We make equipment for small automated work cells and sell it through dealers. They want a small six-axis jointed arm that handles and dispenses small parts and tends light machines.

1. It carries 3 kg at the tool. The permitted load moments about the last three axes are 5.4, 5.4 and 2.9 N m.
2. It reaches 677 mm from its turning axis to the wrist centre, and also works close to its own base.
3. The base turns through at least 300° in all. The wrist bends at least 120° each way.
4. The three main axes reach at least 150°/s, the three wrist axes at least 270°/s.
5. It returns to a point within ±0.05 mm.
6. Two people lift it onto the bench, so it weighs 35 kg at most.
7. Our steel benches have four M8 threads on a 164 mm square, and two 6 mm dowel positions at (82, 65) and (-82, -65) mm from its centre.
8. The tool face follows ISO 9409-1-31.5-4-M5.
9. Our cabinet supplies 200 V for 610 W of shaft power in all, 24 V and 5 V. Its two cables fit MS3102 receptacles, shell 28 with 26 contacts and shell 24 with 24.
10. The arm carries a two-valve air block of 0.6 kg near its base, and brings one more air line and a spare lead to the elbow. None of our own leads may hang outside beyond the shoulder.
11. If power fails, every axis holds its load. The arm still knows its position after 12 months unplugged, and routine upkeep must not lose it.
12. It stands dust and light splashes, and can be regreased without dismantling.
13. We expect 800 a year. The works cost without the cabinet should stay under 6,000 euros.

## Design

**Fifty-eight newton metres at the shoulder**

I start with the load. A moment of 5.4 N m under 3 kg puts its centre 5.4 / (3 × 9.81) = 0.183 m from the wrist centre. The reach I split into 115 mm from the turning axis forward to the shoulder, 280 mm of lower arm and 282 mm from elbow to wrist. With the last two nearly equal, the wrist can fold back close to the shoulder. A long-and-short pair would leave a ring near the base that it can't reach.

I allow 3.3 kg for the lower arm, 4.1 kg for the elbow with its motors, 2.8 kg for the forearm and 1.3 kg for the wrist. Stretched out level, the shoulder holds 9.81 × (3 × 0.745 + 1.3 × 0.57 + 2.8 × 0.47 + 4.1 × 0.28 + 3.3 × 0.14) = 58 N m. The elbow holds about 23 N m by the same sum.

Planetary gearboxes are the cheaper reducers. But 3 arcminutes of backlash at the shoulder is 0.00087 × 632 mm = 0.55 mm at the flange, ten times the repeatability asked for. So all six axes end in strain wave reducers, each with its own crossed roller bearing.

The cabinet's 610 W divides into 200, 200, 100, 50, 30 and 30 W. The shoulder motor gives 0.64 N m × 160 × 0.74 = 76 N m rated. At 120:1 it would give 57, just short of the 58 needed. The turn carries no weight about its axis, so 120:1 serves there. The stretched arm's inertia is about 4.7 kg m², and the motor's rotor with the wave generator adds about 1.3 through the ratio squared. Reaching 210°/s in 0.2 s then takes 6 × 18.3 = 110 N m of the 160 N m peak. The elbow's 100 W motor at 120:1 gives 28 N m against 23; a 50 W motor would give 14. Roll gives 8.9 N m against 5.4.

The controller must cap the shoulder at 176 N m, the peak of its size 25 reducer. The turn reducer's bearing is good for 220 N m of tilt. Weight alone puts about 80 N m on it, but a full shoulder peak, with the forces of acceleration, could go past its limit. So the controller must cap the acceleration too.

**Where the motors sit**

The elbow motor could stay at the shoulder and work through a parallel rod. In the elbow it weighs 0.8 kg, which costs the shoulder 0.8 × 9.81 × 0.28 = 2.2 N m. That is cheaper than a rod with two more pivots, and leaves the elbow its 260° of travel. The roll motor crosses above it. Both are 40 mm square, so the roll axis stands 47 mm above the elbow axis, with 7 mm between them.

A motor in the wrist for the flange would need wires across the bend axis, which swings 270°. I keep both 30 W motors crosswise in the forearm and drive through toothed belts, with a pair of mitre gears for the flange. Belts of 330 and 279 mm set the 25 mm square motors 27 mm apart, side by side. The price is efficiency, about 57% on the bend and 54% on the flange. The bend gives 0.095 × 112.5 × 0.57 = 6.1 N m, which leaves 0.7 N m over the permitted load for the wrist's own weight. The flange gives 4.1 N m against 2.9. Bending the wrist also turns the flange bevel, and the controller corrects for that.

**One arm that drives, one that carries leads**

A single lower arm would be lighter, but the motor shafts fill the reducers' middles, so the harness would have to hang outside. I use two members. The drive member bolts to the shoulder and elbow reducers and takes the torque; it is a closed box 26 mm deep with 4.5 mm walls, because an open channel would twist far more. The other runs on two 35 mm ball bearings, only supports, and is the cable duct. The harness passes through 27 mm bores on the joint axes.

In the base it makes a rolling loop of 29 mm radius round the turning axis, where no electric lead bends tighter than 7.5 diameters. The wrist's five leads coil round the hollow roll shaft. Over ±180° they stay between about 22 and 41 mm radius, inside the room from 21.5 to 42.5 mm.

Steel pins in polyurethane sleeves, running in hidden tracks, stop the turn and the shoulder 3° past their limits. At ±170° the turn's track leaves 10 mm of metal between its ends; at ±175° they would run into each other. A lug and a steel sector stop the elbow.

**Castings at 800 a year**

The links are A356 sand castings. A die at perhaps 40,000 euros would add 50 euros to each of the first year's arms, for one casting alone; sand patterns cost far less. Sand asks for draft, about 2 mm of stock on machined faces, and walls of mostly 4 to 7 mm. The base is cast iron: it doesn't move, and the mass limit has room for it.

Adapters and cartridges are turned from 6061, shafts and journals from C45, and plates are laser-cut. Pilots centre every reducer; dowels only clock it, in slots or loose holes. The two 200 W axes share motor, adapter and reducer size. The short motors and housed reducers are made to order, which ties us to their suppliers.

**Assembly and upkeep**

The turn drive goes into the head, and the base screws to it from below. The shoulder drive, forearm and elbow follow. The drive arm goes onto the shoulder reducer, then the elbow onto the arm, and the cable arm slides onto its journals. The harness is led through and plugged before the covers close, and the valve block goes on last, with its air fitting.

A lithium cell keeps the encoders' count. It sits behind the connector plate, where a loose turn of harness lets the plate come away with its leads on. A second socket takes the new cell before the old one comes off. Every reducer has a grease inlet; the two in the wrist share an outlet.

**Against the brief**

- Payload and moments: met by rated torque, except that the bend isn't sure: at 50% efficiency instead of the assumed 57% it would give only 5.3 N m. It must be measured, and the bend's ratio raised if it falls short. The bearings in the roll and flange reducers carry their loads alone, about 19 and 4 N m at rest; their ratings must be confirmed.
- Reach: met, 115 + 280 + 282 = 677 mm; folded, the wrist centre comes to 144 mm from the shoulder axis.
- Travel: met, 340° of turn against 300° and 135° of bend each way against 120°.
- Speed: met by gearing without load, at 170°/s or more on the main axes against 150, and 300°/s or more at the wrist against 270. The bend motor then runs at 5,625 of its 6,000 rpm. But lifting the full load at 270°/s takes 5.4 × 4.71 / 0.57 = 45 W from that 30 W motor, so its maker must confirm its short-time torque there.
- Repeatability: to be tested.
- Mass: met, 30 kg against 35.
- Bench, tool face, supply and receptacles: met. The foot has its bolts on the 164 mm square and its dowel holes at ±(82, 65) mm, and the tool face four M5 on 31.5 mm. The motors total 610 W, and the arm's leads use 26 of 26 and 22 of 24 contacts. The M8 bolts reach 8.4 mm into the bench.
- Valves, air line and spare lead: met. The valves sit on the head with their own short leads, and the rest runs inside.
- Holding: met. The shoulder brake holds 0.74 × 160 = 118 N m against 58, the elbow's 41 against 23, and the wrist's 12.8, 10.7 and 7.6 against 5.4, 5.4 and 2.9. The turn's holds 88 N m, with no weight to carry.
- Position memory: 4 Ah lasts 15 months if the six encoders draw 0.36 mA together; to be tested.
- Regreasing: met on the three main axes, missed on the other three. The roll's nipple lies under the rear cover, the bend's inlet under a side cover, and the flange's behind the tool. All three inlets, and the roll's outlet, must come where a grease gun and a key reach them with the covers and the tool on.
- Dust and splashes: missed, and to be tested once sealed. Every cover has a gasket. The one under the hatch on the head lies on a milled seat, because 0.5 mm of rubber wouldn't fill the hollows of a sand-cast floor. The 3 mm hole for the bend's zero pin would lead dust from beside the wrist into the forearm, so a plug closes it. But the base joint is only a 1 mm gap under an overhanging skirt, and the roll joint is an open gap of 0.8 mm. Dust will get in at both, so each needs a rubbing seal, whose drag must be measured. The turn stop's track passes right over the base's rim, so the seal there needs a face clear of it.
- Cost: not costed. Quotes for the motors, reducers and castings must be added up against the 6,000 euros before release. Sand castings, the iron base, laser-cut plates and the shared shoulder and turn drives serve it.

Two weak spots remain. A full-speed crash of the turn brings 0.5 × 6 × 3.67² = 40 J onto a 2 mm sleeve; it will dent the track's end, and the sleeve must be renewed. Over 2 mm that averages 20 kN, so the strength of the pin and of the 10 mm of aluminium between the track's ends must be worked out, and the stop enlarged if they can't take it. Roll, bend and flange have no hard stops and rely on the controller, so a fault on the roll could tear the coiled leads. They carry 200 V and the forearm's earth, so someone could then get a shock from the arm, and the roll needs a hard stop that still allows its 360°. A fixed pin can't do that, because its track would have no metal left between its ends. A dog that slides between two pins could, but its room beside the leads has to be worked out.

The model that follows has neither this stop nor the joint seals and grease ways yet, and I won't release it until it has all three.

design.py (build123d, millimetres) builds the pieces and their assembly, and ends with product, the parts list, where each made piece names the folder of its shop programs. Its other words: bodies: what moves as one, the first standing still; joins: how the copies of a body hold; joints: a tree, each at 0 in the pose drawn; stops: copies that meet at the end of a range; loops: pins that close a linkage; couples: gears, screws, belts and cables; cables: drawn only; order: each copy with the way it comes from, and how far; show: about six seconds of the product at work; stands: false if it is held, hung or bolted down; mounted: what a wall, door or bench holds; yearly: how many are made in a year; spec: the ratings, loads, sizes and flows of such a product; turn: leaves its place by turning; drives: what moves each axis; tools: tool points with their payload. Part 1 of 5:

FILE: design.py
"""Six-axis jointed arm: 3 kg payload, 677 mm reach, cast aluminium links on an iron base, strain wave reducers."""
import math
from collections import namedtuple
from functools import cache

from build123d import *


# ================================================================ sizes
# ---- axes: in each link's frame X points forward, Y to the drive side and Z up
SHOULDER_X, SHOULDER_Z = 115, 243
ARM = 280
ROLL_Z = 47
FOREARM = 278
FLANGE_X = 70
BASE_FRONT = -90
TURN, LEAN, DROOP, BEND = -85, 25, 18, 47
TURN_RANGE, LEAN_RANGE, ELBOW_RANGE, OVERRUN = (-170, 170), (-45, 150), (-70, 190), 3  # the stops stand OVERRUN past each limit
X, Y, Z = Vector(1, 0, 0), Vector(0, 1, 0), Vector(0, 0, 1)

# ---- shop
DRAFT = 1.5
STOCK = 2
LEAD = 0.5  # lead-in chamfer on bores and spigots
PLAY = 0.04  # comes off a spigot's diameter
TIGHT, SNUG, PIN_GRIP = 0.015, 0.008, 0.008  # interference of the large bearings, the small ones' inner rings (m5) and the pins (m6)
PLASTIC_GRIP = 0.02  # a side, on plugs and bushings
BUFFER_GRIP = 0.2  # a buffer is stretched by so much over its pin
SLIP = 0.01  # comes off a shaft under a hub, and goes onto the bore round a small bearing (H7)
SLIDE = 0.02  # comes off a journal that a large bearing slides onto (g6)
PLATE, TAPPED_PLATE, GASKET, SQUEEZED = 2.66, 3.04, 0.5, 0.4
PITCH = {3: 0.5, 4: 0.7, 5: 0.8, 6: 1, 8: 1.25, 10: 1.5, 20: 1.5}  # M20 x 1.5 to EN 60423, for the connector
CLEARANCE = {3: 3.4, 4: 4.5, 5: 5.5, 6: 6.6, 8: 9}
COUNTERBORE = {3: 6.5, 4: 8, 5: 9.5, 6: 11, 8: 14}
HEADS = {3: (5.5, 3, 2.5), 4: (7, 4, 3), 5: (8.5, 5, 4), 6: (10, 6, 5), 8: (13, 8, 6)}  # ISO 4762: across, high, key
BUTTON_HEADS, WASHER_8 = {3: (5.7, 1.65, 2), 4: (7.6, 2.2, 2.5), 5: (9.5, 2.75, 3), 8: (14, 4.4, 5)}, (8.4, 16, 1.6)  # ISO 7380 and ISO 7089
RING_CORD, RING_ROOM = 1.5, (2.1, 1.15)  # O-ring, and its recess: wide, deep (23% squeeze)
NOTCH_D, NOTCH_L, NOTCH_OUT = 3.2, 3, 0.5  # a pair of these marks faces each other when an axis is at zero
GREASE_WAY = 3

# ---- bought units; the short-frame motors and the housed reducers are made to the robot maker's order
Motor = namedtuple("Motor", "square corner lengths pilot circle screw screws flange shaft reach socket end_screw")  # lengths: stator, brake, encoder
MOTOR_200 = Motor(60, 79, (46, 20, 18), (50, 3), 70, 4, 4, 5, 14, 30, 22, 5)
MOTOR_100 = Motor(40, 54, (50, 24, 18), (30, 2.5), 46, 4, 2, 5, 8, 25, 19, 3)
MOTOR_50 = Motor(40, 54, (40, 24, 18), (30, 2.5), 46, 4, 2, 5, 8, 25, 19, 3)
MOTOR_30 = Motor(25, 34, (47, 22, 16), (20, 2), 28, 3, 2, 0, 6, 15, 14.5, 0)
Plug = namedtuple("Plug", "x wide high")
POWER_PLUG, ENCODER_PLUG = Plug(-5, 12, 9), Plug(7, 8, 7)  # six shrouded poles, and a D-shaped shell: neither enters the other's socket
PLUG_DEPTH, PLUG_POLE, PLUG_HOODS, PLUG_NECK, SOCKET_BLOCK = 5, 3.2, (10, 7), 9, (25, 13)  # hoods: straight, angled
# Along each reducer z = 0 on its seat. flange: across, high; cup: open end, bottom; pin: circle, angle; out_screws: circle, size, count, first angle.
Reducer = namedtuple("Reducer", "wave cup cam pilot recess flange circle screw grip pin output length out_screws out_dowels shaft shaft_end port")
# Sizes 25 and 20 have full-length cups (176 and 87 N m peak) inside their crossed roller bearings (220 and 120 N m of tilt).
SIZE_25 = Reducer(63, (-12, 20), 8, 75, 0, (107, 15), 96, 5, 9, (91, 90), 79, 30, (68, 6, 8, 22.5), (68, 0), 14, 10, (14, 16))
SIZE_20 = Reducer(50, (-9, 18), 7, 60, 0, (85, 11), 76, 4, 7, (76, 90), 63, 26, (54, 5, 8, 22.5), (54, 0), 8, 8, (10, 11))
# Sizes 17 and 14 have short cups: 29 N m peak on the roll, 19 on the bend and 16 on the flange.
SIZE_17 = Reducer(43, (3, 14), 5, 0, 48, (62, 18), 56, 3, 0, (56, 60), 44, 26, (27, 4, 6, 0), (27, 30), 8, 13, (27.5, 0))
SIZE_14 = Reducer(35, (3, 13), 5, 0, 40, (55, 15.5), 49, 3, 0, (46, 202.5), 36, 22, (28, 3, 6, 30), (28, 60), 6, 8, (14.5, 0))
SIZE_14_TOOL = SIZE_14._replace(out_screws=(13, 3, 6, 0), out_dowels=(28, 90))
REDUCER_PILOT, RECESS_PILOT, FLAT, SHAFT_FLAT, WAVE_HUB = 3, 1.8, 0.5, 12, 4
WAVE_WALLS = {14: 5, 8: 2.5, 6: 2.5}  # what the end screw clamps, by the shaft's diameter
B6907, B6807, B696 = (35, 55, 10), (35, 47, 7), (6, 15, 5)  # all sealed on both sides
PULLEY_TEETH, BEND_TEETH, BELT_PITCH, BELT_LINE, BELT_W, PULLEY_W, PULLEY_RIM, PLAIN_PULLEY_W = 18, 16, 3, 0.4, 6, 9, 20, 7.5
BEVEL_M, BEVEL_TEETH, BEVEL_FACE, BEVEL_BACK, BEVEL_HUB = 0.8, 20, 3.7, 20.5, 12

# ---- base
FOOT, FOOT_T, FOOT_R, FOOT_BLEND, FOOT_BOLTS, FOOT_DOWEL = 186, 10, 10, 5, 164, 65
ANCHOR_L = 20  # the anchor bolts go into tapped holes in the bench
DATUM_W, DATUM_PROUD = 46, 2
BASE_R, BASE_H, BASE_WALL, BASE_FLOOR = 91, 95, 6, 9
BOX_W, BOX_Y, BOX_H, BOX_WALL = 144, 140, 92, 7
BASE_STUD_Z = 87
PEDESTAL_R, PEDESTAL_IN, PEDESTAL_T = 49, 41, 13
Socket = namedtuple("Socket", "x hole flange holes shell rings key")  # rings: radius and count of the pins
SOCKETS = [Socket(-36, 42, 50.8, 39.7, 44.5, ((4, 4), (10, 9), (15.5, 13)), 0), Socket(36, 36, 44.5, 34.9, 38, ((4, 4), (8.5, 8), (13, 12)), 80)]  # MS3102 shells 28 and 24
SOCKET_Z = 57
BOARD_AT, BOARD_SIZE, BOARD_HOLES, BOARD_T, SPACER_H = (1.5, 61), (28, 44), (20, 36), 1.6, 8
BOARD_PLUGS = [(-5.5, -9), (5.5, -9), (0, 12)]  # the cell, the next cell and the encoders
CLIP_SCREW, CLIP_SLIT, CELL_D, CELL_L = (1.5, 43), 1, 18.5, 50.5
KEY_HOLE_AT, KEY_HOLE_D = (CLIP_SCREW[0] - BOARD_AT[0], CLIP_SCREW[1] - BOARD_AT[1]), 4  # a hex key reaches the cell clip's screw through the board
PORT_X, AIR_INS, GREASE_INS = 73, [(122, 41), (122, 65)], [(100, 29), (100, 53)]  # in the box's far side
PORT_PAD = (75.7, 89, 133, 76)  # out to, from, to, up to
TUBE_WAY = (10, 23, 12)  # for the grease tubes, through the pedestal: x, z, across
EARTH_AT = (-84, 56)
PLATE_EARTH, BASE_EARTH, TAG_T, SPACER_STUD = (-56, 24), (50, 44), 0.8, 3
EARTH_BOSS_D, EARTH_BOSS_H = 18, 2  # under the inner lug, so that its screw ends inside the foot
TROUGH_R, TROUGH_Z, TRUNK_D = 71.5, (19.5, 77.5), 20.5
SADDLE_R, SADDLE_Z, SADDLE_ANGLE, SADDLE_REACH = 69.5, 22, 145, 12
Stop = namedtuple("Stop", "radius pin length buffer track")  # a hardened pin in a polyurethane sleeve, which runs in a track
LEAN_STOP, STOP_PROUD, STOP_BOSS = Stop(47.5, 8, 20, 12, 14.3), 7, 16
TURN_STOP, STOP_SEAT = LEAN_STOP._replace(radius=90), (28, 16)  # its pin's seat in the roof of the box: wide, deep

# ---- turning head
SKIRT_R, SKIRT_Z, SKIRT_RIM, SKIRT_TOP, SKIRT_BLEND = 100, 96, 105, 117, 6
HEAD_REAR, HEAD_FRONT, HEAD_HALF, HEAD_WALL, HEAD_FLOOR = -82, 77, 56, 7, 112
HEAD_REAR_Z, HEAD_CHIN_Z = 209, 150
DRUM_R, DRUM_HALF = 50.5, 51
VALLEY_X, VALLEY_HALF, VALLEY_Z = 5, 32, 203
HATCH, HATCH_T = (-60, -10, 20), TAPPED_PLATE  # its screws clamp one diameter of metal
USER_AT, VALVE_AIR_AT = (-8, 226), (16, 222)
RISER_AT, RISER_D = (-58, -34), 24  # the harness comes up here
HEAD_TIES, TIE_REACH, TIE_BOSS, HEAD_EARTH = [(-58, 132), (15, 182)], 16, (8, 9), (-54, 10)
CHIN_RIB = (130, 191, 40, 7, 4.5, 40)  # x, z, slope, wide, proud, half its length
BRACKET_X, BRACKET_Z, BRACKET_T, BRACKET_SCREWS = (-122, 25), (126, 186), 4.76, (8, -40)
VALVE_SCREWS, VALVE_Z, VALVE_PORTS = (-92, -112), 162, (14, 40)

# ---- joint pieces
ADAPTER_SPIGOT, ADAPTER_FLOOR, ADAPTER_H, ADAPTER_R, ADAPTER_CIRCLE, ADAPTER_SCREWS = (82, 7), 13, 28, 60, 91, 16
ELBOW_SEAT, ELBOW_ADAPTER, ELBOW_SPIGOT, ELBOW_RECESS = 63, 5, (66, 12), 86
SEAL_14, SEAL_8, ROLL_ADAPTER = (14, 22, 3), (8, 15, 3), 4
DOWEL_D, DOWEL_L, CASE_DOWEL_L, CASE_HOLD, KNOCK_OUT = 3, 12, 24, 4.5, 2  # CASE_HOLD: how deep a dowel may enter a small reducer's case
DOWEL_SLOT, DOWEL_HOLE = 4.5, 3.1  # a dowel is tight in one piece, and clocks the others by a slot of this length or a hole of this size
SUPPORT_D, SUPPORT_T, SUPPORT_CIRCLE, SUPPORT_SPIGOT, SUPPORT_BORE, JOURNAL_Z = 91, 7, 82, (72, 3), 27, 12
CLIP_35, CLIP_55, CLIP_15 = (33, 1.5, 1.6), (58, 2, 2.15), (15.7, 1, 1.1)  # DIN 471 and 472: groove, clip, groove width

# ---- lower arm
ARM_IN, ARM_OUT, ARM_SEAT = 80, 106, 94
ARM_HUBS, ARM_BACK, ARM_CHAMFER = (60, 48), -13, (15, 12)
ARM_STUD, ZERO_PLUG = (17, 69), (51, 2)
ARM_WALL, CORE_PLUGS, CORE_PLUG_D = 4.5, [(20, 150), (20, 190)], 20
STOP_PLATE, STOP_SCREWS, PAD = (50.5, 64.5, 12.7), (274, 302), (7, 3)  # plate: inner and outer radius, thick
DUCT_IN, DUCT_OUT, DUCT_LID, DUCT_WALL, DUCT_TAPER = -60.5, -92, -105, 4.5, 7
DUCT_HUBS, DUCT_BACK, DUCT_BOSS, DUCT_CORE = (48, 43), -8, (66, -77), 46
DUCT_SCREWS = [(34.3, 297.5), (-34.3, 297.5), (40.5, 147), (-3.5, 147), (37.7, -21.8), (-37.7, -21.8)]
DUCT_STUD, DUCT_NOTCH = (4, 60), 9.6
DUCT_CLIPS, DUCT_EARTH, BUNDLE_D = [(8, 95), (8, 195)], (10, 170), 16
COVER_WALL, COVER_SEAT, BOSS_D = 3.5, 3, 9
SEAT_W, SEAT_RUN = 6.5, 10  # a cover screw's seat, and how far it runs out through the edge

# ---- elbow
ELBOW_REAR, ELBOW_FRONT, ELBOW_TOP, ELBOW_LOW = -54, 41, 94.5, -9
ELBOW_Y, ELBOW_WALL = (-50, 62), 5
ELBOW_R, ELBOW_BOSS_Y, ELBOW_EDGE, ELBOW_BLEND = 48, 79, 14, 4
STOP_ANGLE, STOP_SIZE, STOP_ROOT, PAD_AT = 48, (23, 57, 73), 42, (52, 68.5)  # the lug: wide, out to, up to
MARK_ANGLE, MARK_SIZE = 149, (4, 61, 65.5)
NECK_R, NECK_X, NECK_BORE, NECK_BLEND = 45, 54.5, 82, 3
ROLL_WALL, ROLL_FLOOR, ROLL_SPOT_D, ELBOW_EARTH = (24, 32), 35, 79.5, (34.5, 120)
LEAD_SLOT, LEAD_PITCH, LEAD_SIZES = (25, 7), 4.4, (3.5, 3, 2.5, 3.5, 3)
LEADS_IN, LEADS_OUT = (35.5, 40), (27, 90)  # the slots in the elbow and in the roll shaft: radius, angle
LINKS, LINK_L = ((15, 6), (12, 5)), 26  # in-line connectors for the wrist's power and encoder leads
HOOD_X, HOOD_LOW, HOOD_KNEE, HOOD_FLANGE, HOOD_NOTCH, HOOD_EDGE = -87, 5, 45, 5, 14, 7
LUG_X, LUG_Y, LUG_Z, LUG_D = 29, 31, 100, 14
OUTLET_AT, OUTLET_D, OUTLET_FLAT, AIR_OUT = (23, 6, 97), 20, 24, (-41, -4)
TOP_SCREWS, SIDE_SCREWS = [(-47, 34), (-10, 34)], [(-44, 62), (-44, 51)]
STANDOFF_D, STANDOFF_L = 4.2, 7  # self-clinching, M3
TIE_GAP = STANDOFF_L - TAPPED_PLATE  # under the tie bars
TIE_BAR_W = 10

# ---- forearm
SLEEVE_X, SLEEVE_WALL, SLEEVE_LIP, SLEEVE_BORE = 55.3, 2.5, 2, 68.2
ROLL_TUBE, ROLL_FLANGE, ROLL_SPIGOT, ROLL_CIRCLE = (43, 36), (84, 5), (68, 4), 76
ROLL_PILOT, ROLL_VENT = 17, 13
COLLAR_X, CONE_X, CONE_END, CONE_BLEND, ROOT_CHAMFER = 106, 130, 168, 25, 4
FORK_X, FORK_ROOT, FORK_H, FORK_GAP, FORK_SIDE = 113, 184, 35, 35.5, 48.5
FORK_FLOOR, FORK_RIM, FORK_WALL, WINDOW = 43.5, 4, 4, (123, 17)
FORK_LAND = (183, 248)  # between these the fork's arms keep their full thickness, under the belts
PLUG_WINDOW, FORK_EARTH, BEND_ZERO = (28, 29.5), (170, -24), 27.5
SIDE_H, SIDE_FLAT = 16, 15
SIDE_COVER_SCREWS = [(119, 30.5), (119, -30.5), (212, 30.5), (212, -30.5), (309, 0)]
BEND_BELT, FLANGE_BELT = 330, 279
BEND_MOTOR_X, FLANGE_MOTOR_X = (FOREARM - (belt - (PULLEY_TEETH + teeth) * BELT_PITCH / 2) / 2 for belt, teeth in ((BEND_BELT, BEND_TEETH), (FLANGE_BELT, PULLEY_TEETH)))
MOTOR_PLATE, PLATE_SCREW_Z, PULLEY_Y = (28, 58), 23, 49

# ---- wrist
WRIST_REAR, WRIST_FRONT, WRIST_HALF, WRIST_H, WRIST_EDGE = -58, 33, 29, 34, 8
WRIST_BOSS_R, WRIST_BOSS_Y, WRIST_CAP_H = 33, 34.5, 11.5
CAP_SCREWS = (23.5, 28.5)
GEAR_ROOM, WRIST_OUTLET = (-20, 9, 20), (0, -5)
CARTRIDGE_D, CARTRIDGE_T, LIP_D, SHAFT_COLLAR = 22, 3, 12, 8
INPUT_SPAN, INPUT_STUBS, CROSS_SPAN, CROSS_STUBS = 11, (10, 9), 21, (12.5, 13)
MESH_SPACER = 3.5  # picked from a set in steps of 0.05, for 0.05 to 0.1 of backlash
JOURNAL_SEAT, JOURNAL_NOSE, JOURNAL_CIRCLE, JOURNAL_COLLAR, FORK_SEAT, FORK_LIP_D = 28, 18, 26, (38, 2), 5, 43
NOSE_D, NOSE_FOOT, NOSE_WALL = 61, (62, 6, 10), 1.5  # foot: wide, high, corner
TOOL_D, TOOL_RIM, TOOL_RECESS, TOOL_CIRCLE, TOOL_PIN = 44, (40, 4), (20, 8), 31.5, 5  # ISO 9409-1-31.5-4-M5
TOOL_BORE = 6  # over the grease plug


# ================================================================ features
Bore = namedtuple("Bore", "at way d depth lead", defaults=(LEAD,))  # at: on the face; way: out of the metal
Holes = namedtuple("Holes", "kind points way size depth sink", defaults=(0, 0))  # sink: counterbore above the points
Track = namedtuple("Track", "at way radius width depth start sweep")
Slot = namedtuple("Slot", "start end way width depth")  # start, end: the centres of its round ends, on its floor


def side(y):
    """The plane at y whose sketch axes are X and Z."""
    return Plane.XZ.offset(-y)


def facing(at, way):
    return Plane(at, x_dir=Y if abs(Vector(way).X) > 0.9 else X, z_dir=way)


def seat(at, way, turn=0):
    return Location(facing(at, way)) * Rot(0, 0, turn)


def polar(radius, degrees):
    return radius * math.cos(math.radians(degrees)), radius * math.sin(math.radians(degrees))


def ring(at, way, circle, count, start=0.0):
    """The points of a bolt circle."""
    return [facing(at, way).from_local_coords(polar(circle / 2, start + 360 * k / count)) for k in range(count)]


def at_y(points, y):
    return [Vector(x, y, z) for x, z in points]


def peg(at, way, d, length, draft=0.0, mode=Mode.ADD):
    """A round boss or hole from at along way; draft narrows it as it goes."""
    with Locations(facing(at, way)):
        if draft:
            Cone(d / 2, d / 2 - length * math.tan(math.radians(draft)), length, align=(Align.CENTER, Align.CENTER, Align.MIN), mode=mode)
        else:
            Cylinder(d / 2, length, align=(Align.CENTER, Align.CENTER, Align.MIN), mode=mode)


def chamfered(profile):
    """The corners (r, z) of a profile whose points may name a chamfer as a third number."""
    corners = []
    for before, point, after in zip(profile[-1:] + profile, profile, profile[1:] + profile[:1]):
        if len(point) == 2 or not point[2]:
            corners.append(tuple(point[:2]))
            continue
        for other in (before, after):
            share = point[2] / math.dist(point[:2], other[:2])
            corners.append(tuple(p + (o - p) * share for p, o in zip(point[:2], other[:2])))
    return corners


def spun(profile):
    """A profile (r, z) revolved about Z."""
    with BuildPart() as body:
        with BuildSketch(Plane.XZ):
            Polygon(*chamfered(profile), align=None)
        revolve(axis=Axis.Z)
    return body.part


def tube(inner, outer, z0, z1, edge=0.0):
    """The profile of a plain ring."""
    return [(inner / 2, z0, edge if inner else 0), (outer / 2, z0, edge), (outer / 2, z1, edge), (inner / 2, z1, edge if inner else 0)]


def pilot_depth(holes):
    return holes.depth + 3 * PITCH[holes.size]


def hole_profile(holes):
    r, depth = holes.size / 2, holes.depth
    if holes.kind == "tapped":
        core = (holes.size - PITCH[holes.size]) / 2
        return [(0, 1), (r, 1), (r, -depth), (core, -depth), (core, -pilot_depth(holes)), (0, -pilot_depth(holes) - 0.6 * core)]
    if holes.kind == "reamed blind":
        return [(0, 1), (r, 1), (r, -depth), (r - 0.1, -depth), (r - 0.1, -depth - 1), (0, -depth - 1 - 0.6 * r)]
    if holes.kind == "clearance":
        r = CLEARANCE[holes.size] / 2
    if holes.sink:
        sink_r = COUNTERBORE[holes.size] / 2
        return [(0, holes.sink), (sink_r, holes.sink), (sink_r, 0), (r, 0), (r, -depth), (0, -depth)]
    return tube(0, 2 * r, -depth, 1)


def drill(*patterns):
    """Cuts patterns of holes: tapped, tapped through, clearance, reamed, reamed blind, drilled or notch."""
    for holes in patterns:
        tool = spun(hole_profile(holes))
        add([seat(point, holes.way) * tool for point in holes.points], mode=Mode.SUBTRACT)


def bore(*bores):
    """Cuts round seats, each with its lead-in."""
    for b in bores:
        r = b.d / 2
        mouth = [(r + b.lead, 0), (r, -b.lead)] if b.lead else [(r, 0)]
        add(seat(b.at, b.way) * spun([(0, 0), *mouth, (r, -b.depth), (0, -b.depth)]), mode=Mode.SUBTRACT)


def notch(at, way, radius, angle):
    """A zero mark in a rim of that radius."""
    return Holes("notch", ring(at, way, 2 * (radius + NOTCH_OUT), 1, angle), way, NOTCH_D, NOTCH_L)


def stop_track(at, way, stop, limits):
    """The groove whose ends meet a stop's buffer; at zero the pin stands on the side of -X."""
    spare = OVERRUN - math.degrees((stop.track - stop.buffer) / 2 / stop.radius)
    return Track(at, way, stop.radius, stop.track, STOP_PROUD, 180 + limits[0] - spare, limits[1] - limits[0] + 2 * spare)


def cut_track(track):
    with BuildSketch(facing(track.at, track.way)) as groove:
        with BuildLine() as middle:
            CenterArc((0, 0), track.radius, track.start, track.sweep)
        SlotArc(middle.wire(), track.width)
    extrude(groove.sketch, track.depth, dir=-track.way, mode=Mode.SUBTRACT)


def lead_slot(plane, radius, angle, grip=0.0):
    """The slot for the wrist's leads, square to its radius."""
    with BuildSketch() as slot:
        with Locations(polar(radius, angle)):
            SlotOverall(LEAD_SLOT[0] + 2 * grip, LEAD_SLOT[1] + 2 * grip, rotation=angle + 90)
    return plane * slot.face()


def cut_slots(slots):
    for slot in slots:
        with BuildSketch(Plane((slot.start + slot.end) / 2, x_dir=slot.end - slot.start, z_dir=slot.way)) as floor:
            SlotCenterToCenter((slot.end - slot.start).length, slot.width)
        extrude(floor.sketch, slot.depth, dir=slot.way, mode=Mode.SUBTRACT)


def open_seats(holes, outward, high):
    """The seats of a cover's screws. Each runs out through the edge, where a cast rim round it would be too thin."""
    return [Slot(p, p + out.normalized() * SEAT_RUN, holes.way, SEAT_W, high) for p, out in zip(holes.points, outward)]


def skim(at, way):
    """Faces off all that stands beyond a plane."""
    split(bisect_by=facing(at, way), keep=Keep.BOTTOM)


def draft_face(at, way, pull):
    """Leaves a face its machining stock, with draft to both sides of the parting."""
    for s in (1, -1):
        split(bisect_by=Plane(Vector(at) + way * (STOCK + 1), z_dir=way + pull * s * 0.02), keep=Keep.BOTTOM)


def rounded(corners):
    """A face through corners (u, v, radius)."""
    with BuildSketch() as sketch:
        Polygon(*[c[:2] for c in corners], align=None)
        for u, v, radius in corners:
            if radius:
                fillet(sketch.vertices().sort_by_distance((u, v, 0))[0], radius)
    return sketch.face()


def oblong(u0, u1, v0, v1, radius=0):
    return rounded([(u0, v0, radius), (u1, v0, radius), (u1, v1, radius), (u0, v1, radius)])


def drawn(face, way, depth, edge=0.0, draft=DRAFT):
    """What a face sweeps as it leaves the mould along way, with its far edge rounded."""
    with BuildPart() as block:
        extrude(face if face.normal_at().dot(way) > 0 else -face, depth, taper=draft)
        if edge:
            fillet(block.faces().sort_by(Axis((0, 0, 0), way))[-1].edges(), edge)
    return block.part


def edges_at(builder, way, level):
    return builder.edges().filter_by(lambda e: all(abs(e.position_at(t).dot(way) - level) < 1e-3 for t in (0, 0.3, 0.7)))


def crowned(face, way, wall, rise, run, blends):
    """A drafted wall, then a slope of rise over run up to a flat top, with both creases blended."""
    with BuildPart() as body:
        add(drawn(face, way, wall))
        extrude(body.faces().sort_by(Axis((0, 0, 0), way))[-1], rise, taper=math.degrees(math.atan2(run, rise)))
        level = face.center().dot(way) + wall
        fillet(edges_at(body, way, level + rise), blends[1])
        fillet(edges_at(body, way, level), blends[0])
    return body.part


def tangent(point, centre, radius, hand):
    """Where the line from point touches the circle."""
    du, dv = point[0] - centre[0], point[1] - centre[1]
    u, v = polar(radius, math.degrees(math.atan2(dv, du) + hand * math.acos(radius / math.hypot(du, dv))))
    return centre[0] + u, centre[1] + v


def less_bosses(face, points, d, blend=0.0):
    """The opening inside a rim, which leaves a boss round each screw."""
    with BuildSketch() as opening:
        add(face)
        with Locations(*points):
            Circle(d / 2, mode=Mode.SUBTRACT)
        if blend:
            offset(amount=-blend)
            offset(amount=blend)
    return opening.face()


def blank(outline, thickness, holes=(), openings=()):
    """A flat piece on the XY plane; holes: (u, v, d)."""
    with BuildPart() as piece:
        with BuildSketch():
            add(outline)
            for opening in openings:
                add(opening, mode=Mode.SUBTRACT)
            for u, v, d in holes:
                with Locations((u, v)):
                    Circle(d / 2, mode=Mode.SUBTRACT)
        extrude(amount=thickness)
    return piece.part


def gasket(outline, opening, screws, size=3):
    return blank(outline, GASKET, [(u, v, CLEARANCE[size]) for u, v in screws], [opening])


def grid(du, dv, centre=(0, 0)):
    return [(centre[0] + a * du / 2, centre[1] + b * dv / 2) for a, b in ((1, 1), (-1, 1), (-1, -1), (1, -1))]


def dowels(at, way, size):
    return ring(at, way, size.out_dowels[0], 2, size.out_dowels[1])


def dowel_slots(at, way, size, depth=DOWEL_L / 2 + 0.5):
    """Radial slots for the two dowels in a reducer's output: its pilot centres the joint, and the dowels only clock it."""
    half = (DOWEL_SLOT - DOWEL_D) / 2
    return [Slot(*(p - way * depth + (p - Vector(at)).normalized() * s * half for s in (-1, 1)), way, DOWEL_D + PLAY, depth) for p in dowels(at, -way, size)]


def output_ring(at, way, size):
    circle, _, count, first = size.out_screws
    return ring(at, way, circle, count, first)


def case_pin(at, way, size, turn=0):
    """Where a dowel clocks a reducer's case."""
    return ring(at, way, size.pin[0], 1, size.pin[1] + turn)


def pin_holes(points, way, pin_depth):
    """Blind holes, with room under each dowel."""
    return Holes("reamed blind", points, way, DOWEL_D, pin_depth + 0.5)


def adapter_ring(at, way):
    return ring(at, way, ADAPTER_CIRCLE, ADAPTER_SCREWS, 180 / ADAPTER_SCREWS)


def motor_ring(at, way, motor):
    return ring(at, way, motor.circle, motor.screws, 45)


# ================================================================ base
TURN_SEAT = SKIRT_Z - ADAPTER_FLOOR - SIZE_25.length
BOX_SCREWS = grid(BOX_W - 14, BOX_H - FOOT_T - 14, (0, (BOX_H + FOOT_T) / 2))
FOOT_HOLES = Holes("clearance", [Vector(x, y, FOOT_T) for x, y in grid(FOOT_BOLTS, FOOT_BOLTS)], Z, 8, FOOT_T)
FOOT_DOWELS = Holes("reamed", [Vector(s * FOOT_BOLTS / 2, s * FOOT_DOWEL, FOOT_T) for s in (-1, 1)], Z, 6, FOOT_T)
EARTH_HOLE = Holes("tapped through", [Vector(*EARTH_AT, FOOT_T)], Z, 5, FOOT_T)
PEDESTAL_BORE = Bore((0, 0, TURN_SEAT + REDUCER_PILOT), Z, SIZE_25.output, REDUCER_PILOT)
PEDESTAL_HOLES = Holes("clearance", output_ring((0, 0, TURN_SEAT - PEDESTAL_T), -Z, SIZE_25), -Z, 6, PEDESTAL_T, 8)
PEDESTAL_SLOTS = dowel_slots((0, 0, TURN_SEAT), Z, SIZE_25)
PEDESTAL_PORTS = Holes("tapped through", [Vector(s * SIZE_25.port[0], s * SIZE_25.port[1], TURN_SEAT - PEDESTAL_T) for s in (-1, 1)], -Z, 6, PEDESTAL_T, 8)
TUBE_HOLE = Holes("drilled", [Vector(TUBE_WAY[0], PEDESTAL_R, TUBE_WAY[1])], Y, TUBE_WAY[2], 12)
PORT_HOLES = Holes("tapped through", [Vector(PORT_X, *p) for p in AIR_INS + GREASE_INS], X, 8, PORT_X - BOX_W / 2 + BOX_WALL, 3)
BASE_EARTH_HOLE = Holes("tapped through", [Vector(*BASE_EARTH, BASE_FLOOR + EARTH_BOSS_H)], Z, 5, BASE_FLOOR + EARTH_BOSS_H)
BASE_STUD_HOLE = Holes("tapped through", [Vector((BASE_STUD_Z - FOOT_T - 3) * math.tan(math.radians(DRAFT)) - BASE_R, 0, BASE_STUD_Z)], -X, 3, BASE_WALL + 1)
TURN_STOP_HOLE = Holes("reamed blind", [Vector(0, TURN_STOP.radius, BASE_H)], Z, TURN_STOP.pin, TURN_STOP.length - STOP_PROUD)
BASE_NOTCH = notch((0, 0, BASE_H), Z, SKIRT_R, 90)
SADDLE = Rot(0, 0, SADDLE_ANGLE) * Pos(SADDLE_R, -SADDLE_REACH, BASE_FLOOR)
SADDLE_HOLE = Holes("tapped through", [SADDLE.position], Z, 4, BASE_FLOOR)
BOX_HOLES = Holes("tapped", at_y(BOX_SCREWS, BOX_Y), Y, 4, 9)


def box_opening():
    return less_bosses(oblong(BOX_WALL - BOX_W / 2, BOX_W / 2 - BOX_WALL, FOOT_T + 6, BOX_H - 6), BOX_SCREWS, 12, 2)


def base_skin():
    with BuildPart() as skin:
        peg((0, 0, FOOT_T), Z, 2 * BASE_R, BASE_H + STOCK - FOOT_T, DRAFT)
        add(drawn(Plane.XY.offset(FOOT_T) * oblong(-BOX_W / 2, BOX_W / 2, 0, BOX_Y + 20, 5), Z, BOX_H - FOOT_T, 4, 1))
        fillet(skin.edges(Select.NEW).filter_by(lambda edge: edge.center().Z > FOOT_T + 1), FOOT_BLEND)
        add(drawn(Plane.XY.offset(FOOT_T) * oblong(BOX_W / 2 - BOX_WALL, *PORT_PAD[:3], 3), Z, PORT_PAD[3] - FOOT_T, 1.5, 1))
        add(drawn(Plane.XY.offset(BOX_H - 1) * oblong(-STOP_BOSS / 2, STOP_BOSS / 2, BASE_R - STOP_BOSS, SKIRT_R, 4), Z, BASE_H + STOCK - BOX_H + 1))
        split(bisect_by=Plane((0, BOX_Y + STOCK, BOX_H), z_dir=(0, 1, 0.02)), keep=Keep.BOTTOM)
        with BuildSketch(Plane.XY.offset(FOOT_T)):
            RectangleRounded(FOOT, FOOT, FOOT_R)
            with Locations((-DATUM_PROUD / 2, 0)):
                Rectangle(FOOT + DATUM_PROUD, DATUM_W)
            with Locations((0, -DATUM_PROUD / 2)):
                Rectangle(DATUM_W, FOOT + DATUM_PROUD)
        extrude(amount=-FOOT_T - STOCK, taper=DRAFT)
        with BuildPart():
            with BuildSketch(Plane.XZ):
                add(oblong(0, BASE_R + FOOT_BLEND - 0.5, FOOT_T, FOOT_T + FOOT_BLEND))
                with Locations((BASE_R + FOOT_BLEND - 0.2, FOOT_T + FOOT_BLEND + 0.1)):
                    Circle(FOOT_BLEND, mode=Mode.SUBTRACT)
            revolve(axis=Axis.Z)
            add(drawn(Plane.XY.offset(FOOT_T) * oblong(-FOOT / 2, FOOT / 2, -FOOT / 2, FOOT / 2), Z, FOOT_BLEND + 1, draft=10), mode=Mode.INTERSECT)
    return skin.part


def base_room():
    """The trough for the harness loop and the connector box."""
    wall, top = BASE_R - BASE_WALL, TURN_SEAT + REDUCER_PILOT + STOCK
    with BuildPart() as room:
        with BuildSketch(Plane.XZ):
            add(rounded([(0, top - REDUCER_PILOT, 0), (SIZE_25.output / 2 - STOCK, top - REDUCER_PILOT, 0), (SIZE_25.output / 2 - STOCK, top, 0),
                         (PEDESTAL_R - 1, top, 0), (PEDESTAL_R, BASE_FLOOR, 4), (wall, BASE_FLOOR, 4), (wall - 2.4, BASE_H + 5, 0), (0, BASE_H + 5, 0)]))
        revolve(axis=Axis.Z)
        with BuildPart(mode=Mode.PRIVATE) as box:
            extrude(side(0) * box_opening(), BOX_Y + 5, dir=Y)
            peg((0, 0, 0), Z, 2 * wall - 20, BASE_H, mode=Mode.SUBTRACT)
            add(drawn(Plane.XY.offset(BOX_H) * oblong(-STOP_SEAT[0] / 2, STOP_SEAT[0] / 2, TROUGH_R, SKIRT_R, 4), -Z, STOP_SEAT[1], 2), mode=Mode.SUBTRACT)
            fillet(box.edges(Select.NEW).group_by(Axis.Z)[-1], 2.5)
        add(box.part)
        fillet(room.edges().sort_by_distance((0, TROUGH_R, BOX_H - STOP_SEAT[1]))[0], 1.5)  # the harness slides past this edge
        peg((*BASE_EARTH, BASE_FLOOR), Z, EARTH_BOSS_D, EARTH_BOSS_H, 45, mode=Mode.SUBTRACT)
    return room.part


def pedestal_room():
    top = TURN_SEAT - PEDESTAL_T - STOCK
    with BuildPart() as room:
        with BuildSketch(Plane.XZ):
            add(rounded([(0, -STOCK - 1, 0), (PEDESTAL_IN + 1.5, -STOCK - 1, 0), (PEDESTAL_IN, top, 3), (0, top, 0)]))
        revolve(axis=Axis.Z)
    return room.part


def make_base():
    with BuildPart() as base:
        add(base_skin())
        add([base_room(), pedestal_room()], mode=Mode.SUBTRACT)
        skim((0, 0, 0), -Z)
        skim((0, 0, BASE_H), Z)
        skim((0, BOX_Y, 0), Y)
        peg(PEDESTAL_BORE.at, Z, 2 * PEDESTAL_R + 4, 2 * STOCK, mode=Mode.SUBTRACT)
        bore(PEDESTAL_BORE)
        drill(FOOT_HOLES, FOOT_DOWELS, EARTH_HOLE, SADDLE_HOLE, PEDESTAL_HOLES, BOX_HOLES)
        drill(PEDESTAL_PORTS, TUBE_HOLE, PORT_HOLES, BASE_EARTH_HOLE, BASE_STUD_HOLE, TURN_STOP_HOLE, BASE_NOTCH)
        cut_slots(PEDESTAL_SLOTS)
    return base.part


SOCKET_SCREWS = [p for s in SOCKETS for p in grid(s.holes, s.holes, (s.x, SOCKET_Z))]
BOARD_SCREWS = grid(*BOARD_HOLES, BOARD_AT)
PANEL_Y = BOX_Y + SQUEEZED + TAPPED_PLATE


def box_outline():
    return oblong(1 - BOX_W / 2, BOX_W / 2 - 1, FOOT_T + 0.5, BOX_H, 4)


def make_connector_plate():
    holes = [*((*p, CLEARANCE[4]) for p in (*BOX_SCREWS, PLATE_EARTH)), *((s.x, SOCKET_Z, s.hole) for s in SOCKETS)]
    return blank(box_outline(), TAPPED_PLATE, holes + [(*p, 3) for p in (*SOCKET_SCREWS, *BOARD_SCREWS, CLIP_SCREW)])


def make_box_gasket():
    return gasket(box_outline(), box_opening(), BOX_SCREWS, 4)


def make_junction_board():
    holes = [*((*p, 3.2) for p in grid(*BOARD_HOLES)), (*KEY_HOLE_AT, KEY_HOLE_D)]
    return blank(oblong(-BOARD_SIZE[0] / 2, BOARD_SIZE[0] / 2, -BOARD_SIZE[1] / 2, BOARD_SIZE[1] / 2), BOARD_T, holes)


# ================================================================ turning head
SHOULDER = Vector(SHOULDER_X, 0, SHOULDER_Z)
TURN_BORE = Bore((0, 0, SKIRT_Z), -Z, ADAPTER_SPIGOT[0], HEAD_FLOOR - SKIRT_Z + 1)
LEAN_BORE = Bore(SHOULDER + Y * DRUM_HALF, Y, ADAPTER_SPIGOT[0], 14)
DRUM_BORE = Bore(SHOULDER - Y * DRUM_HALF, -Y, SUPPORT_SPIGOT[0], 13)
LEAN_SPOT = Bore(SHOULDER + Y * (DRUM_HALF + 6), Y, 2 * ADAPTER_R, 6, 0)
DRUM_SPOT = Bore(SHOULDER - Y * (DRUM_HALF + 6), -Y, 2 * DRUM_R + 6, 6, 0)
TURN_HOLES, LEAN_HOLES = (Holes("tapped", adapter_ring(b.at, b.way), b.way, 4, 9) for b in (TURN_BORE, LEAN_BORE))
DRUM_HOLES = Holes("tapped", ring(DRUM_BORE.at, -Y, SUPPORT_CIRCLE, 3, 30), -Y, 3, 8)
RISER_HOLE = Holes("drilled", [Vector(*RISER_AT, SKIRT_Z)], -Z, RISER_D, HEAD_FLOOR - SKIRT_Z + 5)
HATCH_SCREWS = grid(HATCH[1] - HATCH[0] + 10, 2 * HATCH[2] + 6, ((HATCH[0] + HATCH[1]) / 2, 0))
HATCH_HOLES = Holes("tapped through", [Vector(x, y, VALLEY_Z) for x, y in HATCH_SCREWS], Z, 3, HEAD_WALL + 1)
USER_HOLE = Holes("tapped through", [Vector(VALLEY_X, *USER_AT)], -X, 20, HEAD_WALL + 2)
VALVE_AIR_HOLE = Holes("tapped through", [Vector(VALLEY_X, *VALVE_AIR_AT)], -X, 8, HEAD_WALL + 2)
BRACKET_HOLES = Holes("tapped through", [Vector(x, HEAD_HALF, VALVE_Z) for x in BRACKET_SCREWS], Y, 5, HEAD_WALL + 1)
TURN_PIN_HOLE, LEAN_PIN_HOLE = (pin_holes(case_pin(b.at, b.way, SIZE_25), b.way, (CASE_DOWEL_L - ADAPTER_FLOOR) / 2) for b in (TURN_BORE, LEAN_BORE))
TURN_TRACK = stop_track((0, 0, SKIRT_Z), -Z, TURN_STOP, TURN_RANGE)
SKIRT_NOTCH = notch((0, 0, SKIRT_Z), -Z, SKIRT_R, 180)
HEAD_SIDE = HEAD_HALF - HEAD_WALL - 1
TIE_SCREWS = [(HEAD_TIES[0][0] + TIE_REACH, HEAD_TIES[0][1]), (HEAD_TIES[1][0], HEAD_TIES[1][1] - TIE_REACH)]
TIE_HOLES = Holes("clearance", at_y(TIE_SCREWS, -HEAD_HALF), -Y, 4, HEAD_HALF - HEAD_SIDE)
HEAD_EARTH_HOLE = Holes("tapped through", [Vector(*HEAD_EARTH, HEAD_FLOOR)], Z, 5, HEAD_FLOOR - SKIRT_Z)


def head_profile(inset=0):
    centre, radius = (SHOULDER_X, SHOULDER_Z), DRUM_R - 1.5 - inset
    rear, chin = (HEAD_REAR + inset, HEAD_REAR_Z - 0.7 * inset), (HEAD_FRONT - inset, HEAD_CHIN_Z + 0.4 * inset)
    top, under = tangent(rear, centre, radius, -1), tangent(chin, centre, radius, 1)
    with BuildSketch() as profile:
        with BuildLine():
            Polyline(top, rear, (rear[0], 0), (chin[0], 0), chin, under)
            ThreePointArc(under, (SHOULDER_X + radius, SHOULDER_Z), top)
        make_face()
        fillet(profile.vertices().sort_by_distance((*rear, 0))[0], 24 - inset)
        fillet(profile.vertices().sort_by_distance((*chin, 0))[0], 20 + inset)
        fillet(profile.vertices().group_by(Axis.Y)[0], 30)
    return side(0) * profile.face()


def head_skin():
    with BuildPart() as skin:
        add(drawn(head_profile(), Y, HEAD_HALF, 21))
        add(drawn(head_profile(), -Y, HEAD_HALF, 12))
        split(bisect_by=Plane.XY.offset(SKIRT_RIM))
        with BuildSketch(Plane.XZ):
            add(rounded([(0, SKIRT_Z - 5, 0), (SKIRT_R, SKIRT_Z - 5, 0), (SKIRT_R, SKIRT_RIM, 2.5), (SKIRT_R - 4, SKIRT_RIM + 0.5, 1.5),
                         (SKIRT_R - 12, SKIRT_TOP - 3, 10), (0, SKIRT_TOP + 3, 0)]))
        revolve(axis=Axis.Z)
        column = skin.faces().filter_by(lambda face: face.bounding_box().max.Z > HEAD_CHIN_Z - 25)
        fillet(column.edges().filter_by(lambda edge: edge.bounding_box().max.Z < SKIRT_TOP + 3), SKIRT_BLEND)
        draft_face((0, 0, SKIRT_Z - 0.5), -Z, Y)
        for way in (Y, -Y):
            peg(SHOULDER, way, 2 * DRUM_R + 2, DRUM_HALF + STOCK, 1.2)
        x, z, slope, wide, proud, half = CHIN_RIB
        rib = side(0) * Pos(x, z) * Rot(0, 0, slope) * oblong(-wide / 2, wide / 2, -proud, 2 * proud, 2.5)
        add([drawn(rib, way, half - less, 1, 1) for way, less in ((Y, 8), (-Y, 0))])
    return skin.part


def valley(grown=0):
    """The recess between the head's two cheeks."""
    face = Plane.XY.offset(VALLEY_Z - grown) * oblong(-130, VALLEY_X + grown, -VALLEY_HALF - grown, VALLEY_HALF + grown, 10 + grown)
    return drawn(face, Z, 80, draft=0)


def head_room():
    """Room for two motors and the harness."""
    with BuildPart() as room:
        add(drawn(head_profile(HEAD_WALL), Y, HEAD_SIDE, 14))
        add(drawn(head_profile(HEAD_WALL), -Y, HEAD_SIDE, 5))
        split(bisect_by=Plane.XY.offset(HEAD_FLOOR))
        add(valley(HEAD_WALL), mode=Mode.SUBTRACT)
        peg(SHOULDER - Y * 40, Y, ADAPTER_SPIGOT[0] + 3, 80)
        peg(SHOULDER + Y * 40, Y, 2 * DRUM_R, 20, mode=Mode.SUBTRACT)
        peg(SHOULDER - Y * 40, -Y, 2 * DRUM_R, 20, mode=Mode.SUBTRACT)
        for b in (TURN_BORE, LEAN_BORE, DRUM_BORE):
            peg(Vector(b.at) + b.way * 8, -b.way, b.d - 2 * STOCK, 30)
        extrude(Plane.XY.offset(VALLEY_Z - 15) * oblong(*HATCH[:2], -HATCH[2], HATCH[2], 6), 20)
        add(Pos(0, 0, STOCK) * valley())  # its floor is milled for the hatch
    return room.part


def make_head():
    with BuildPart() as head:
        add(head_skin())
        add(head_room(), mode=Mode.SUBTRACT)
        skim((0, 0, SKIRT_Z), -Z)
        extrude(Plane.XY.offset(VALLEY_Z) * oblong(-130, VALLEY_X - STOCK, STOCK - VALLEY_HALF, VALLEY_HALF - STOCK, 8), 2 * STOCK, mode=Mode.SUBTRACT)
        bore(LEAN_SPOT, DRUM_SPOT, TURN_BORE, LEAN_BORE, DRUM_BORE)
        drill(TURN_HOLES, LEAN_HOLES, DRUM_HOLES, RISER_HOLE, HATCH_HOLES, USER_HOLE, VALVE_AIR_HOLE, BRACKET_HOLES)
        drill(TURN_PIN_HOLE, LEAN_PIN_HOLE, SKIRT_NOTCH, TIE_HOLES, HEAD_EARTH_HOLE)
        cut_track(TURN_TRACK)
    return head.part


def hatch_outline():
    (x1, y1), (x0, y0) = HATCH_SCREWS[0], HATCH_SCREWS[2]
    return oblong(x0 - 5, x1 + 5, y0 - 5, y1 + 5, 5)


def make_hatch():
    return blank(hatch_outline(), HATCH_T, [(*p, CLEARANCE[3]) for p in HATCH_SCREWS])


def make_hatch_gasket():
    return gasket(hatch_outline(), oblong(*HATCH[:2], -HATCH[2], HATCH[2], 6), HATCH_SCREWS)


def make_valve_bracket():
    holes = [(x, VALVE_Z, CLEARANCE[5]) for x in BRACKET_SCREWS] + [(x, VALVE_Z, CLEARANCE[4]) for x in VALVE_SCREWS]
    return blank(oblong(*BRACKET_X, *BRACKET_Z, 2), BRACKET_T, holes)


# ================================================================ joint pieces, each along Z from its seat
def reducer_seat(size, seal, z):
    """A reducer's pilot bore, with the recess for an O-ring at its mouth, and its floor in to the seal's lip."""
    r, (wide, deep), floor = size.pilot / 2, RING_ROOM, z + size.cup[0] - 0.5
    return [(r + wide, z), (r + wide, z - deep), (r, z - deep, 0.3), (r, floor), (seal[1] / 2 - 2, floor)]


def motor_seat(motor, seal, z):
    """The bores for a shaft seal and for a motor's pilot, down to the motor's face at z."""
    floor = z + motor.pilot[1] + 0.5
    return [(seal[1] / 2 - 2, floor + seal[2]), (seal[1] / 2, floor + seal[2]), (seal[1] / 2, floor, LEAD), (motor.pilot[0] / 2, floor), (motor.pilot[0] / 2, z, LEAD)]


ADAPTER_PROFILE = [((ADAPTER_SPIGOT[0] - PLAY) / 2, -ADAPTER_SPIGOT[1], LEAD), ((ADAPTER_SPIGOT[0] - PLAY) / 2, 0), (DRUM_R, 0), (ADAPTER_R, 11),
                   (ADAPTER_R, ADAPTER_H, LEAD), (SIZE_25.flange[0] / 2 + 0.5, ADAPTER_H, LEAD), (SIZE_25.flange[0] / 2 + 0.5, ADAPTER_FLOOR),
                   *reducer_seat(SIZE_25, SEAL_14, ADAPTER_FLOOR), *motor_seat(MOTOR_200, SEAL_14, -ADAPTER_SPIGOT[1])]
ADAPTER_HOLES = Holes("clearance", adapter_ring((0, 0, ADAPTER_FLOOR - 4.5), Z), Z, 4, ADAPTER_FLOOR - 4.5, 4.5)
ADAPTER_CASE_HOLES = Holes("tapped", ring((0, 0, ADAPTER_FLOOR), Z, SIZE_25.circle, 8, 22.5), Z, 5, 8.5)
ADAPTER_MOTOR_HOLES = Holes("tapped through", motor_ring((0, 0, -ADAPTER_SPIGOT[1]), Z, MOTOR_200), -Z, 4, ADAPTER_SPIGOT[1] + ADAPTER_FLOOR + SIZE_25.cup[0] - 0.5)
ADAPTER_PIN_HOLE = Holes("reamed", case_pin((0, 0, ADAPTER_FLOOR), Z, SIZE_25), Z, DOWEL_HOLE, ADAPTER_FLOOR)


def make_motor_adapter():
    with BuildPart() as adapter:
        add(spun(ADAPTER_PROFILE))
        drill(ADAPTER_HOLES, ADAPTER_CASE_HOLES, ADAPTER_MOTOR_HOLES, ADAPTER_PIN_HOLE)
    return adapter.part


ELBOW_ADAPTER_PROFILE = [((ELBOW_SPIGOT[0] - PLAY) / 2, -ELBOW_SPIGOT[1], LEAD), ((ELBOW_SPIGOT[0] - PLAY) / 2, 0), (SIZE_20.flange[0] / 2, 0, LEAD),
                         (SIZE_20.flange[0] / 2, ELBOW_ADAPTER, LEAD), *reducer_seat(SIZE_20, SEAL_8, ELBOW_ADAPTER), *motor_seat(MOTOR_100, SEAL_8, -ELBOW_SPIGOT[1])]
ELBOW_ADAPTER_HOLES = Holes("clearance", ring((0, 0, ELBOW_ADAPTER), Z, SIZE_20.circle, 8, 22.5), Z, 4, ELBOW_ADAPTER)
ELBOW_MOTOR_HOLES = Holes("tapped through", motor_ring((0, 0, -ELBOW_SPIGOT[1]), Z, MOTOR_100), -Z, 4, ELBOW_SPIGOT[1] + ELBOW_ADAPTER + SIZE_20.cup[0] - 0.5)
ELBOW_ADAPTER_PIN_HOLE = Holes("reamed", case_pin((0, 0, ELBOW_ADAPTER), Z, SIZE_20), Z, DOWEL_HOLE, ELBOW_ADAPTER)


def make_elbow_adapter():
    with BuildPart() as adapter:
        add(spun(ELBOW_ADAPTER_PROFILE))
        drill(ELBOW_ADAPTER_HOLES, ELBOW_MOTOR_HOLES, ELBOW_ADAPTER_PIN_HOLE)
    return adapter.part


ROLL_ADAPTER_PROFILE = [((SIZE_17.flange[0] - PLAY) / 2, -ROLL_ADAPTER, LEAD), ((SIZE_17.flange[0] - PLAY) / 2, 0, 0.3), ((SIZE_17.recess - PLAY) / 2, 0), ((SIZE_17.recess - PLAY) / 2, RECESS_PILOT, 0.3),
                        (SEAL_8[1] / 2 - 2, RECESS_PILOT), (SEAL_8[1] / 2 - 2, SEAL_8[2] - ROLL_ADAPTER), (SEAL_8[1] / 2, SEAL_8[2] - ROLL_ADAPTER), (SEAL_8[1] / 2, -ROLL_ADAPTER, LEAD)]

ROLL_ADAPTER_HOLES = Holes("clearance", ring((0, 0, 0), Z, SIZE_17.circle, 6, 30), Z, 3, ROLL_ADAPTER)
ROLL_ADAPTER_PIN_HOLE = Holes("reamed", case_pin((0, 0, 0), Z, SIZE_17), Z, DOWEL_HOLE, ROLL_ADAPTER)
ROLL_ADAPTER_WAYS = Holes("drilled", ring((0, 0, 0), Z, 2 * SIZE_17.port[0], 2), Z, GREASE_WAY, ROLL_ADAPTER)


def make_roll_adapter():  # closes the roll reducer's grease room
    with BuildPart() as adapter:
        add(spun(ROLL_ADAPTER_PROFILE))
        drill(ROLL_ADAPTER_HOLES, ROLL_ADAPTER_PIN_HOLE, ROLL_ADAPTER_WAYS)
    return adapter.part


JOURNAL_CLIP = JOURNAL_Z + B6907[2]
SUPPORT_PROFILE = [((SUPPORT_SPIGOT[0] - PLAY) / 2, -SUPPORT_SPIGOT[1], LEAD), ((SUPPORT_SPIGOT[0] - PLAY) / 2, 0), (SUPPORT_D / 2, 0, 0.3), (SUPPORT_D / 2, SUPPORT_T, LEAD),
                   (20, SUPPORT_T), (20, JOURNAL_Z), ((B6907[0] - SLIDE) / 2, JOURNAL_Z), ((B6907[0] - SLIDE) / 2, JOURNAL_CLIP + 4, LEAD), (SUPPORT_BORE / 2, JOURNAL_CLIP + 4, 1),
                   (SUPPORT_BORE / 2, 9), (SUPPORT_BORE / 2 + 7, 2), (SUPPORT_SPIGOT[0] / 2 - 3, 2), (SUPPORT_SPIGOT[0] / 2 - 3, -SUPPORT_SPIGOT[1], LEAD)]
SUPPORT_HOLES = Holes("clearance", ring((0, 0, SUPPORT_T - 3.3), Z, SUPPORT_CIRCLE, 3, 30), Z, 3, SUPPORT_T - 3.3, 3.3)


def make_support_flange():
    with BuildPart() as flange:
        add(spun(SUPPORT_PROFILE))
        add(spun(tube(CLIP_35[0], 40, JOURNAL_CLIP, JOURNAL_CLIP + CLIP_35[2])), mode=Mode.SUBTRACT)
        drill(SUPPORT_HOLES)
    return flange.part


# ================================================================ lower arm
HUBS = [(Vector(0, 0, 0), SIZE_25), (Vector(0, 0, ARM), SIZE_20)]
HUB_RELIEFS = [Bore(at + Y * ARM_IN, -Y, size.output + 3, ARM_SEAT - REDUCER_PILOT - ARM_IN) for at, size in HUBS]
HUB_BORES = [Bore(at + Y * (ARM_SEAT - REDUCER_PILOT), -Y, size.output, REDUCER_PILOT) for at, size in HUBS]
HUB_HOLES = [Holes("clearance", output_ring(at + Y * (ARM_OUT - d - 0.5), Y, size), Y, d, ARM_OUT - d - 0.5 - ARM_SEAT, d + 2) for at, size in HUBS for d in size.out_screws[1:2]]
HUB_SLOTS = [slot for at, size in HUBS for slot in dowel_slots(at + Y * ARM_SEAT, -Y, size)]
KNOCK_OUT_HOLES = Holes("drilled", dowels((0, ARM_OUT, ARM), Y, SIZE_20), Y, KNOCK_OUT, ARM_OUT - ARM_SEAT - DOWEL_L / 2)
PLUG_HOLES, NIPPLE_HOLES = (Holes("tapped through", [at + Vector(s * size.port[0], ARM_OUT, s * size.port[1]) for at, size in HUBS], Y, d, ARM_OUT - ARM_SEAT) for s, d in ((1, 8), (-1, 6)))
STUD_HOLE = Holes("tapped", at_y([ARM_STUD], ARM_IN), -Y, 4, 8)
ZERO_HOLE = Holes("tapped through", at_y([ZERO_PLUG], ARM_IN + 11), Y, 4, 11)  # at zero a pin passes through it into the reducer's case
ZERO_SPOT = Bore(at_y([ZERO_PLUG], ARM_OUT)[0], Y, COUNTERBORE[ZERO_HOLE.size], ARM_OUT - ARM_IN - ZERO_HOLE.depth, 0)  # milled into the hub's slope, so that the drill starts on a flat
ELBOW_HUB = Vector(0, ARM_IN, ARM)
ARM_NOTCH = notch(ELBOW_HUB, -Y, ARM_HUBS[1], MARK_ANGLE)
LEAN_TRACK = stop_track((0, ARM_IN, 0), -Y, LEAN_STOP, LEAN_RANGE)
CORE_BORES = [Bore(p, -Y, CORE_PLUG_D, ARM_WALL + 1) for p in at_y(CORE_PLUGS, ARM_IN)]
STOP_POINTS = [polar((STOP_PLATE[0] + STOP_PLATE[1]) / 2, angle) for angle in STOP_SCREWS]
STOP_HOLES = Holes("tapped", [ELBOW_HUB + p for p in at_y(STOP_POINTS, 0)], -Y, 5, 10.5)


def member_outline(hubs, back, inset=0.0):
    """A side member: two hubs, a front edge that touches both, and a waist set forward."""
    low, high = (r - inset for r in hubs)
    back += inset
    lean = math.degrees(math.asin((low - high) / ARM))
    a, b, c, d = polar(low, lean), polar(high, lean), polar(high, 220), polar(low, 140)
    b, c = (b[0], b[1] + ARM), (c[0], c[1] + ARM)
    waist = [(back, c[1] - (back - c[0]) / math.tan(math.radians(40))), (back, d[1] + (back - d[0]) / math.tan(math.radians(40)))]
    with BuildSketch() as outline:
        with BuildLine():
            Line(a, b)
            ThreePointArc(b, (0, ARM + high), c)
            Polyline(c, *waist, d)
            ThreePointArc(d, (0, -low), a)
        make_face()
        for corner in waist:
            fillet(outline.vertices().sort_by_distance((*corner, 0))[0], 20 + inset)
    return outline.face()


def drive_arm_skin():
    return crowned(side(ARM_IN - STOCK) * member_outline(ARM_HUBS, ARM_BACK), Y, ARM_OUT - ARM_IN + STOCK - ARM_CHAMFER[0], *ARM_CHAMFER, (16, 12))


def drive_arm_rooms():
    """The closed box between the hubs, which takes the arm's twist, and a pocket in each hub."""
    with BuildPart() as hollow:
        add(crowned(side(ARM_IN + ARM_WALL) * member_outline(ARM_HUBS, ARM_BACK, ARM_WALL + 0.2), Y, 5, ARM_OUT - ARM_IN - 2 * ARM_WALL - 5, 9.6, (8, 6)))
        for (at, _), radius, end in zip(HUBS, ARM_HUBS, (-ARM_HUBS[0], ARM + ARM_HUBS[1])):
            peg(at + Y * ARM_OUT, -Y, 2 * radius + 1, ARM_OUT - ARM_IN + STOCK, 3, Mode.SUBTRACT)
            extrude(side(ARM_OUT) * oblong(-radius, radius, *sorted((at.Z, end))), ARM_OUT, dir=-Y, mode=Mode.SUBTRACT)
        for point in STUD_HOLE.points + STOP_HOLES.points:
            peg(point, Y, BOSS_D + 14, ARM_OUT - ARM_IN, 3, Mode.SUBTRACT)
        for b in CORE_BORES:
            peg(b.at - Y * STOCK, Y, b.d - 2 * STOCK, ARM_WALL + 2 * STOCK)
    with BuildPart() as pockets:
        for b in HUB_BORES:
            peg(b.at - Y * (ARM_SEAT - REDUCER_PILOT - ARM_IN + STOCK), Y, b.d - 2 * STOCK, ARM_SEAT - ARM_IN, 3)
    return [hollow.solids().sort_by(SortBy.VOLUME)[-1], *pockets.solids().sort_by(Axis.Z)]


def make_drive_arm():
    with BuildPart() as arm:
        add(drive_arm_skin())
        add(drive_arm_rooms(), mode=Mode.SUBTRACT)
        skim((0, ARM_IN, 0), -Y)
        bore(*HUB_RELIEFS, *HUB_BORES, *CORE_BORES, ZERO_SPOT)
        drill(*HUB_HOLES, PLUG_HOLES, NIPPLE_HOLES, ZERO_HOLE, KNOCK_OUT_HOLES, STUD_HOLE, STOP_HOLES, ARM_NOTCH)
        cut_slots(HUB_SLOTS)
        cut_track(LEAN_TRACK)
    return arm.part


LUG_FLANK = STOP_SIZE[0] / 2 - (PAD_AT[1] - STOP_ROOT) * math.tan(math.radians(DRAFT))
LUG_ENDS = [(STOP_ANGLE + limit + s * OVERRUN, s) for limit, s in zip(ELBOW_RANGE, (-1, 1))]
STOP_PLATE_HOLES = Holes("clearance", [Vector(*p, STOP_PLATE[2] - 5.5) for p in STOP_POINTS], Z, 5, STOP_PLATE[2] - 5.5, 5.5)


def stop_blank():
    """A sector round the elbow's axis, whose ends stand square to the lug that meets them."""
    with BuildPart() as sector:
        add(spun(tube(2 * STOP_PLATE[0], 2 * STOP_PLATE[1], 0, STOP_PLATE[2])))
        for angle, s in LUG_ENDS:
            way = Vector(polar(1, angle + 90 * s))
            split(bisect_by=Plane(way * (LUG_FLANK + PAD[1]), z_dir=way))
    return sector.part


def make_elbow_stop():
    with BuildPart() as stop:
        add(stop_blank())
        drill(STOP_PLATE_HOLES)
    return stop.part


BEARING_Y = -DRUM_HALF - JOURNAL_Z
DUCT_FLOOR = DUCT_IN - 5
DUCT_BORES = [Bore(at + Y * DUCT_BOSS[1], -Y, B6907[1] - TIGHT, BEARING_Y - DUCT_BOSS[1]) for at, _ in HUBS]
DUCT_LIPS = [Bore(at + Y * BEARING_Y, -Y, 49, DUCT_IN - BEARING_Y + 1, 0) for at, _ in HUBS]
DUCT_SPOTS = [Bore(at + Y * (DUCT_BOSS[1] - STOCK), -Y, DUCT_BOSS[0], STOCK, 0) for at, _ in HUBS]
DUCT_GROOVES = [Bore(at + Y * (BEARING_Y - B6907[2] - CLIP_55[2]), -Y, CLIP_55[0], CLIP_55[2], 0) for at, _ in HUBS]
DUCT_HOLES = Holes("tapped", at_y(DUCT_SCREWS, DUCT_OUT), -Y, 3, 8)
DUCT_CLIP_HOLES = Holes("tapped", at_y([*DUCT_CLIPS, DUCT_EARTH], DUCT_FLOOR - 7), -Y, 4, 7.5)
DUCT_STUD_HOLE = Holes("tapped through", at_y([DUCT_STUD], DUCT_IN), Y, 3, DUCT_IN - DUCT_FLOOR)


def cable_arm_skin():
    return drawn(side(DUCT_OUT - STOCK) * member_outline(DUCT_HUBS, DUCT_BACK, -0.3), Y, DUCT_IN - DUCT_OUT + STOCK, 3, DUCT_TAPER)
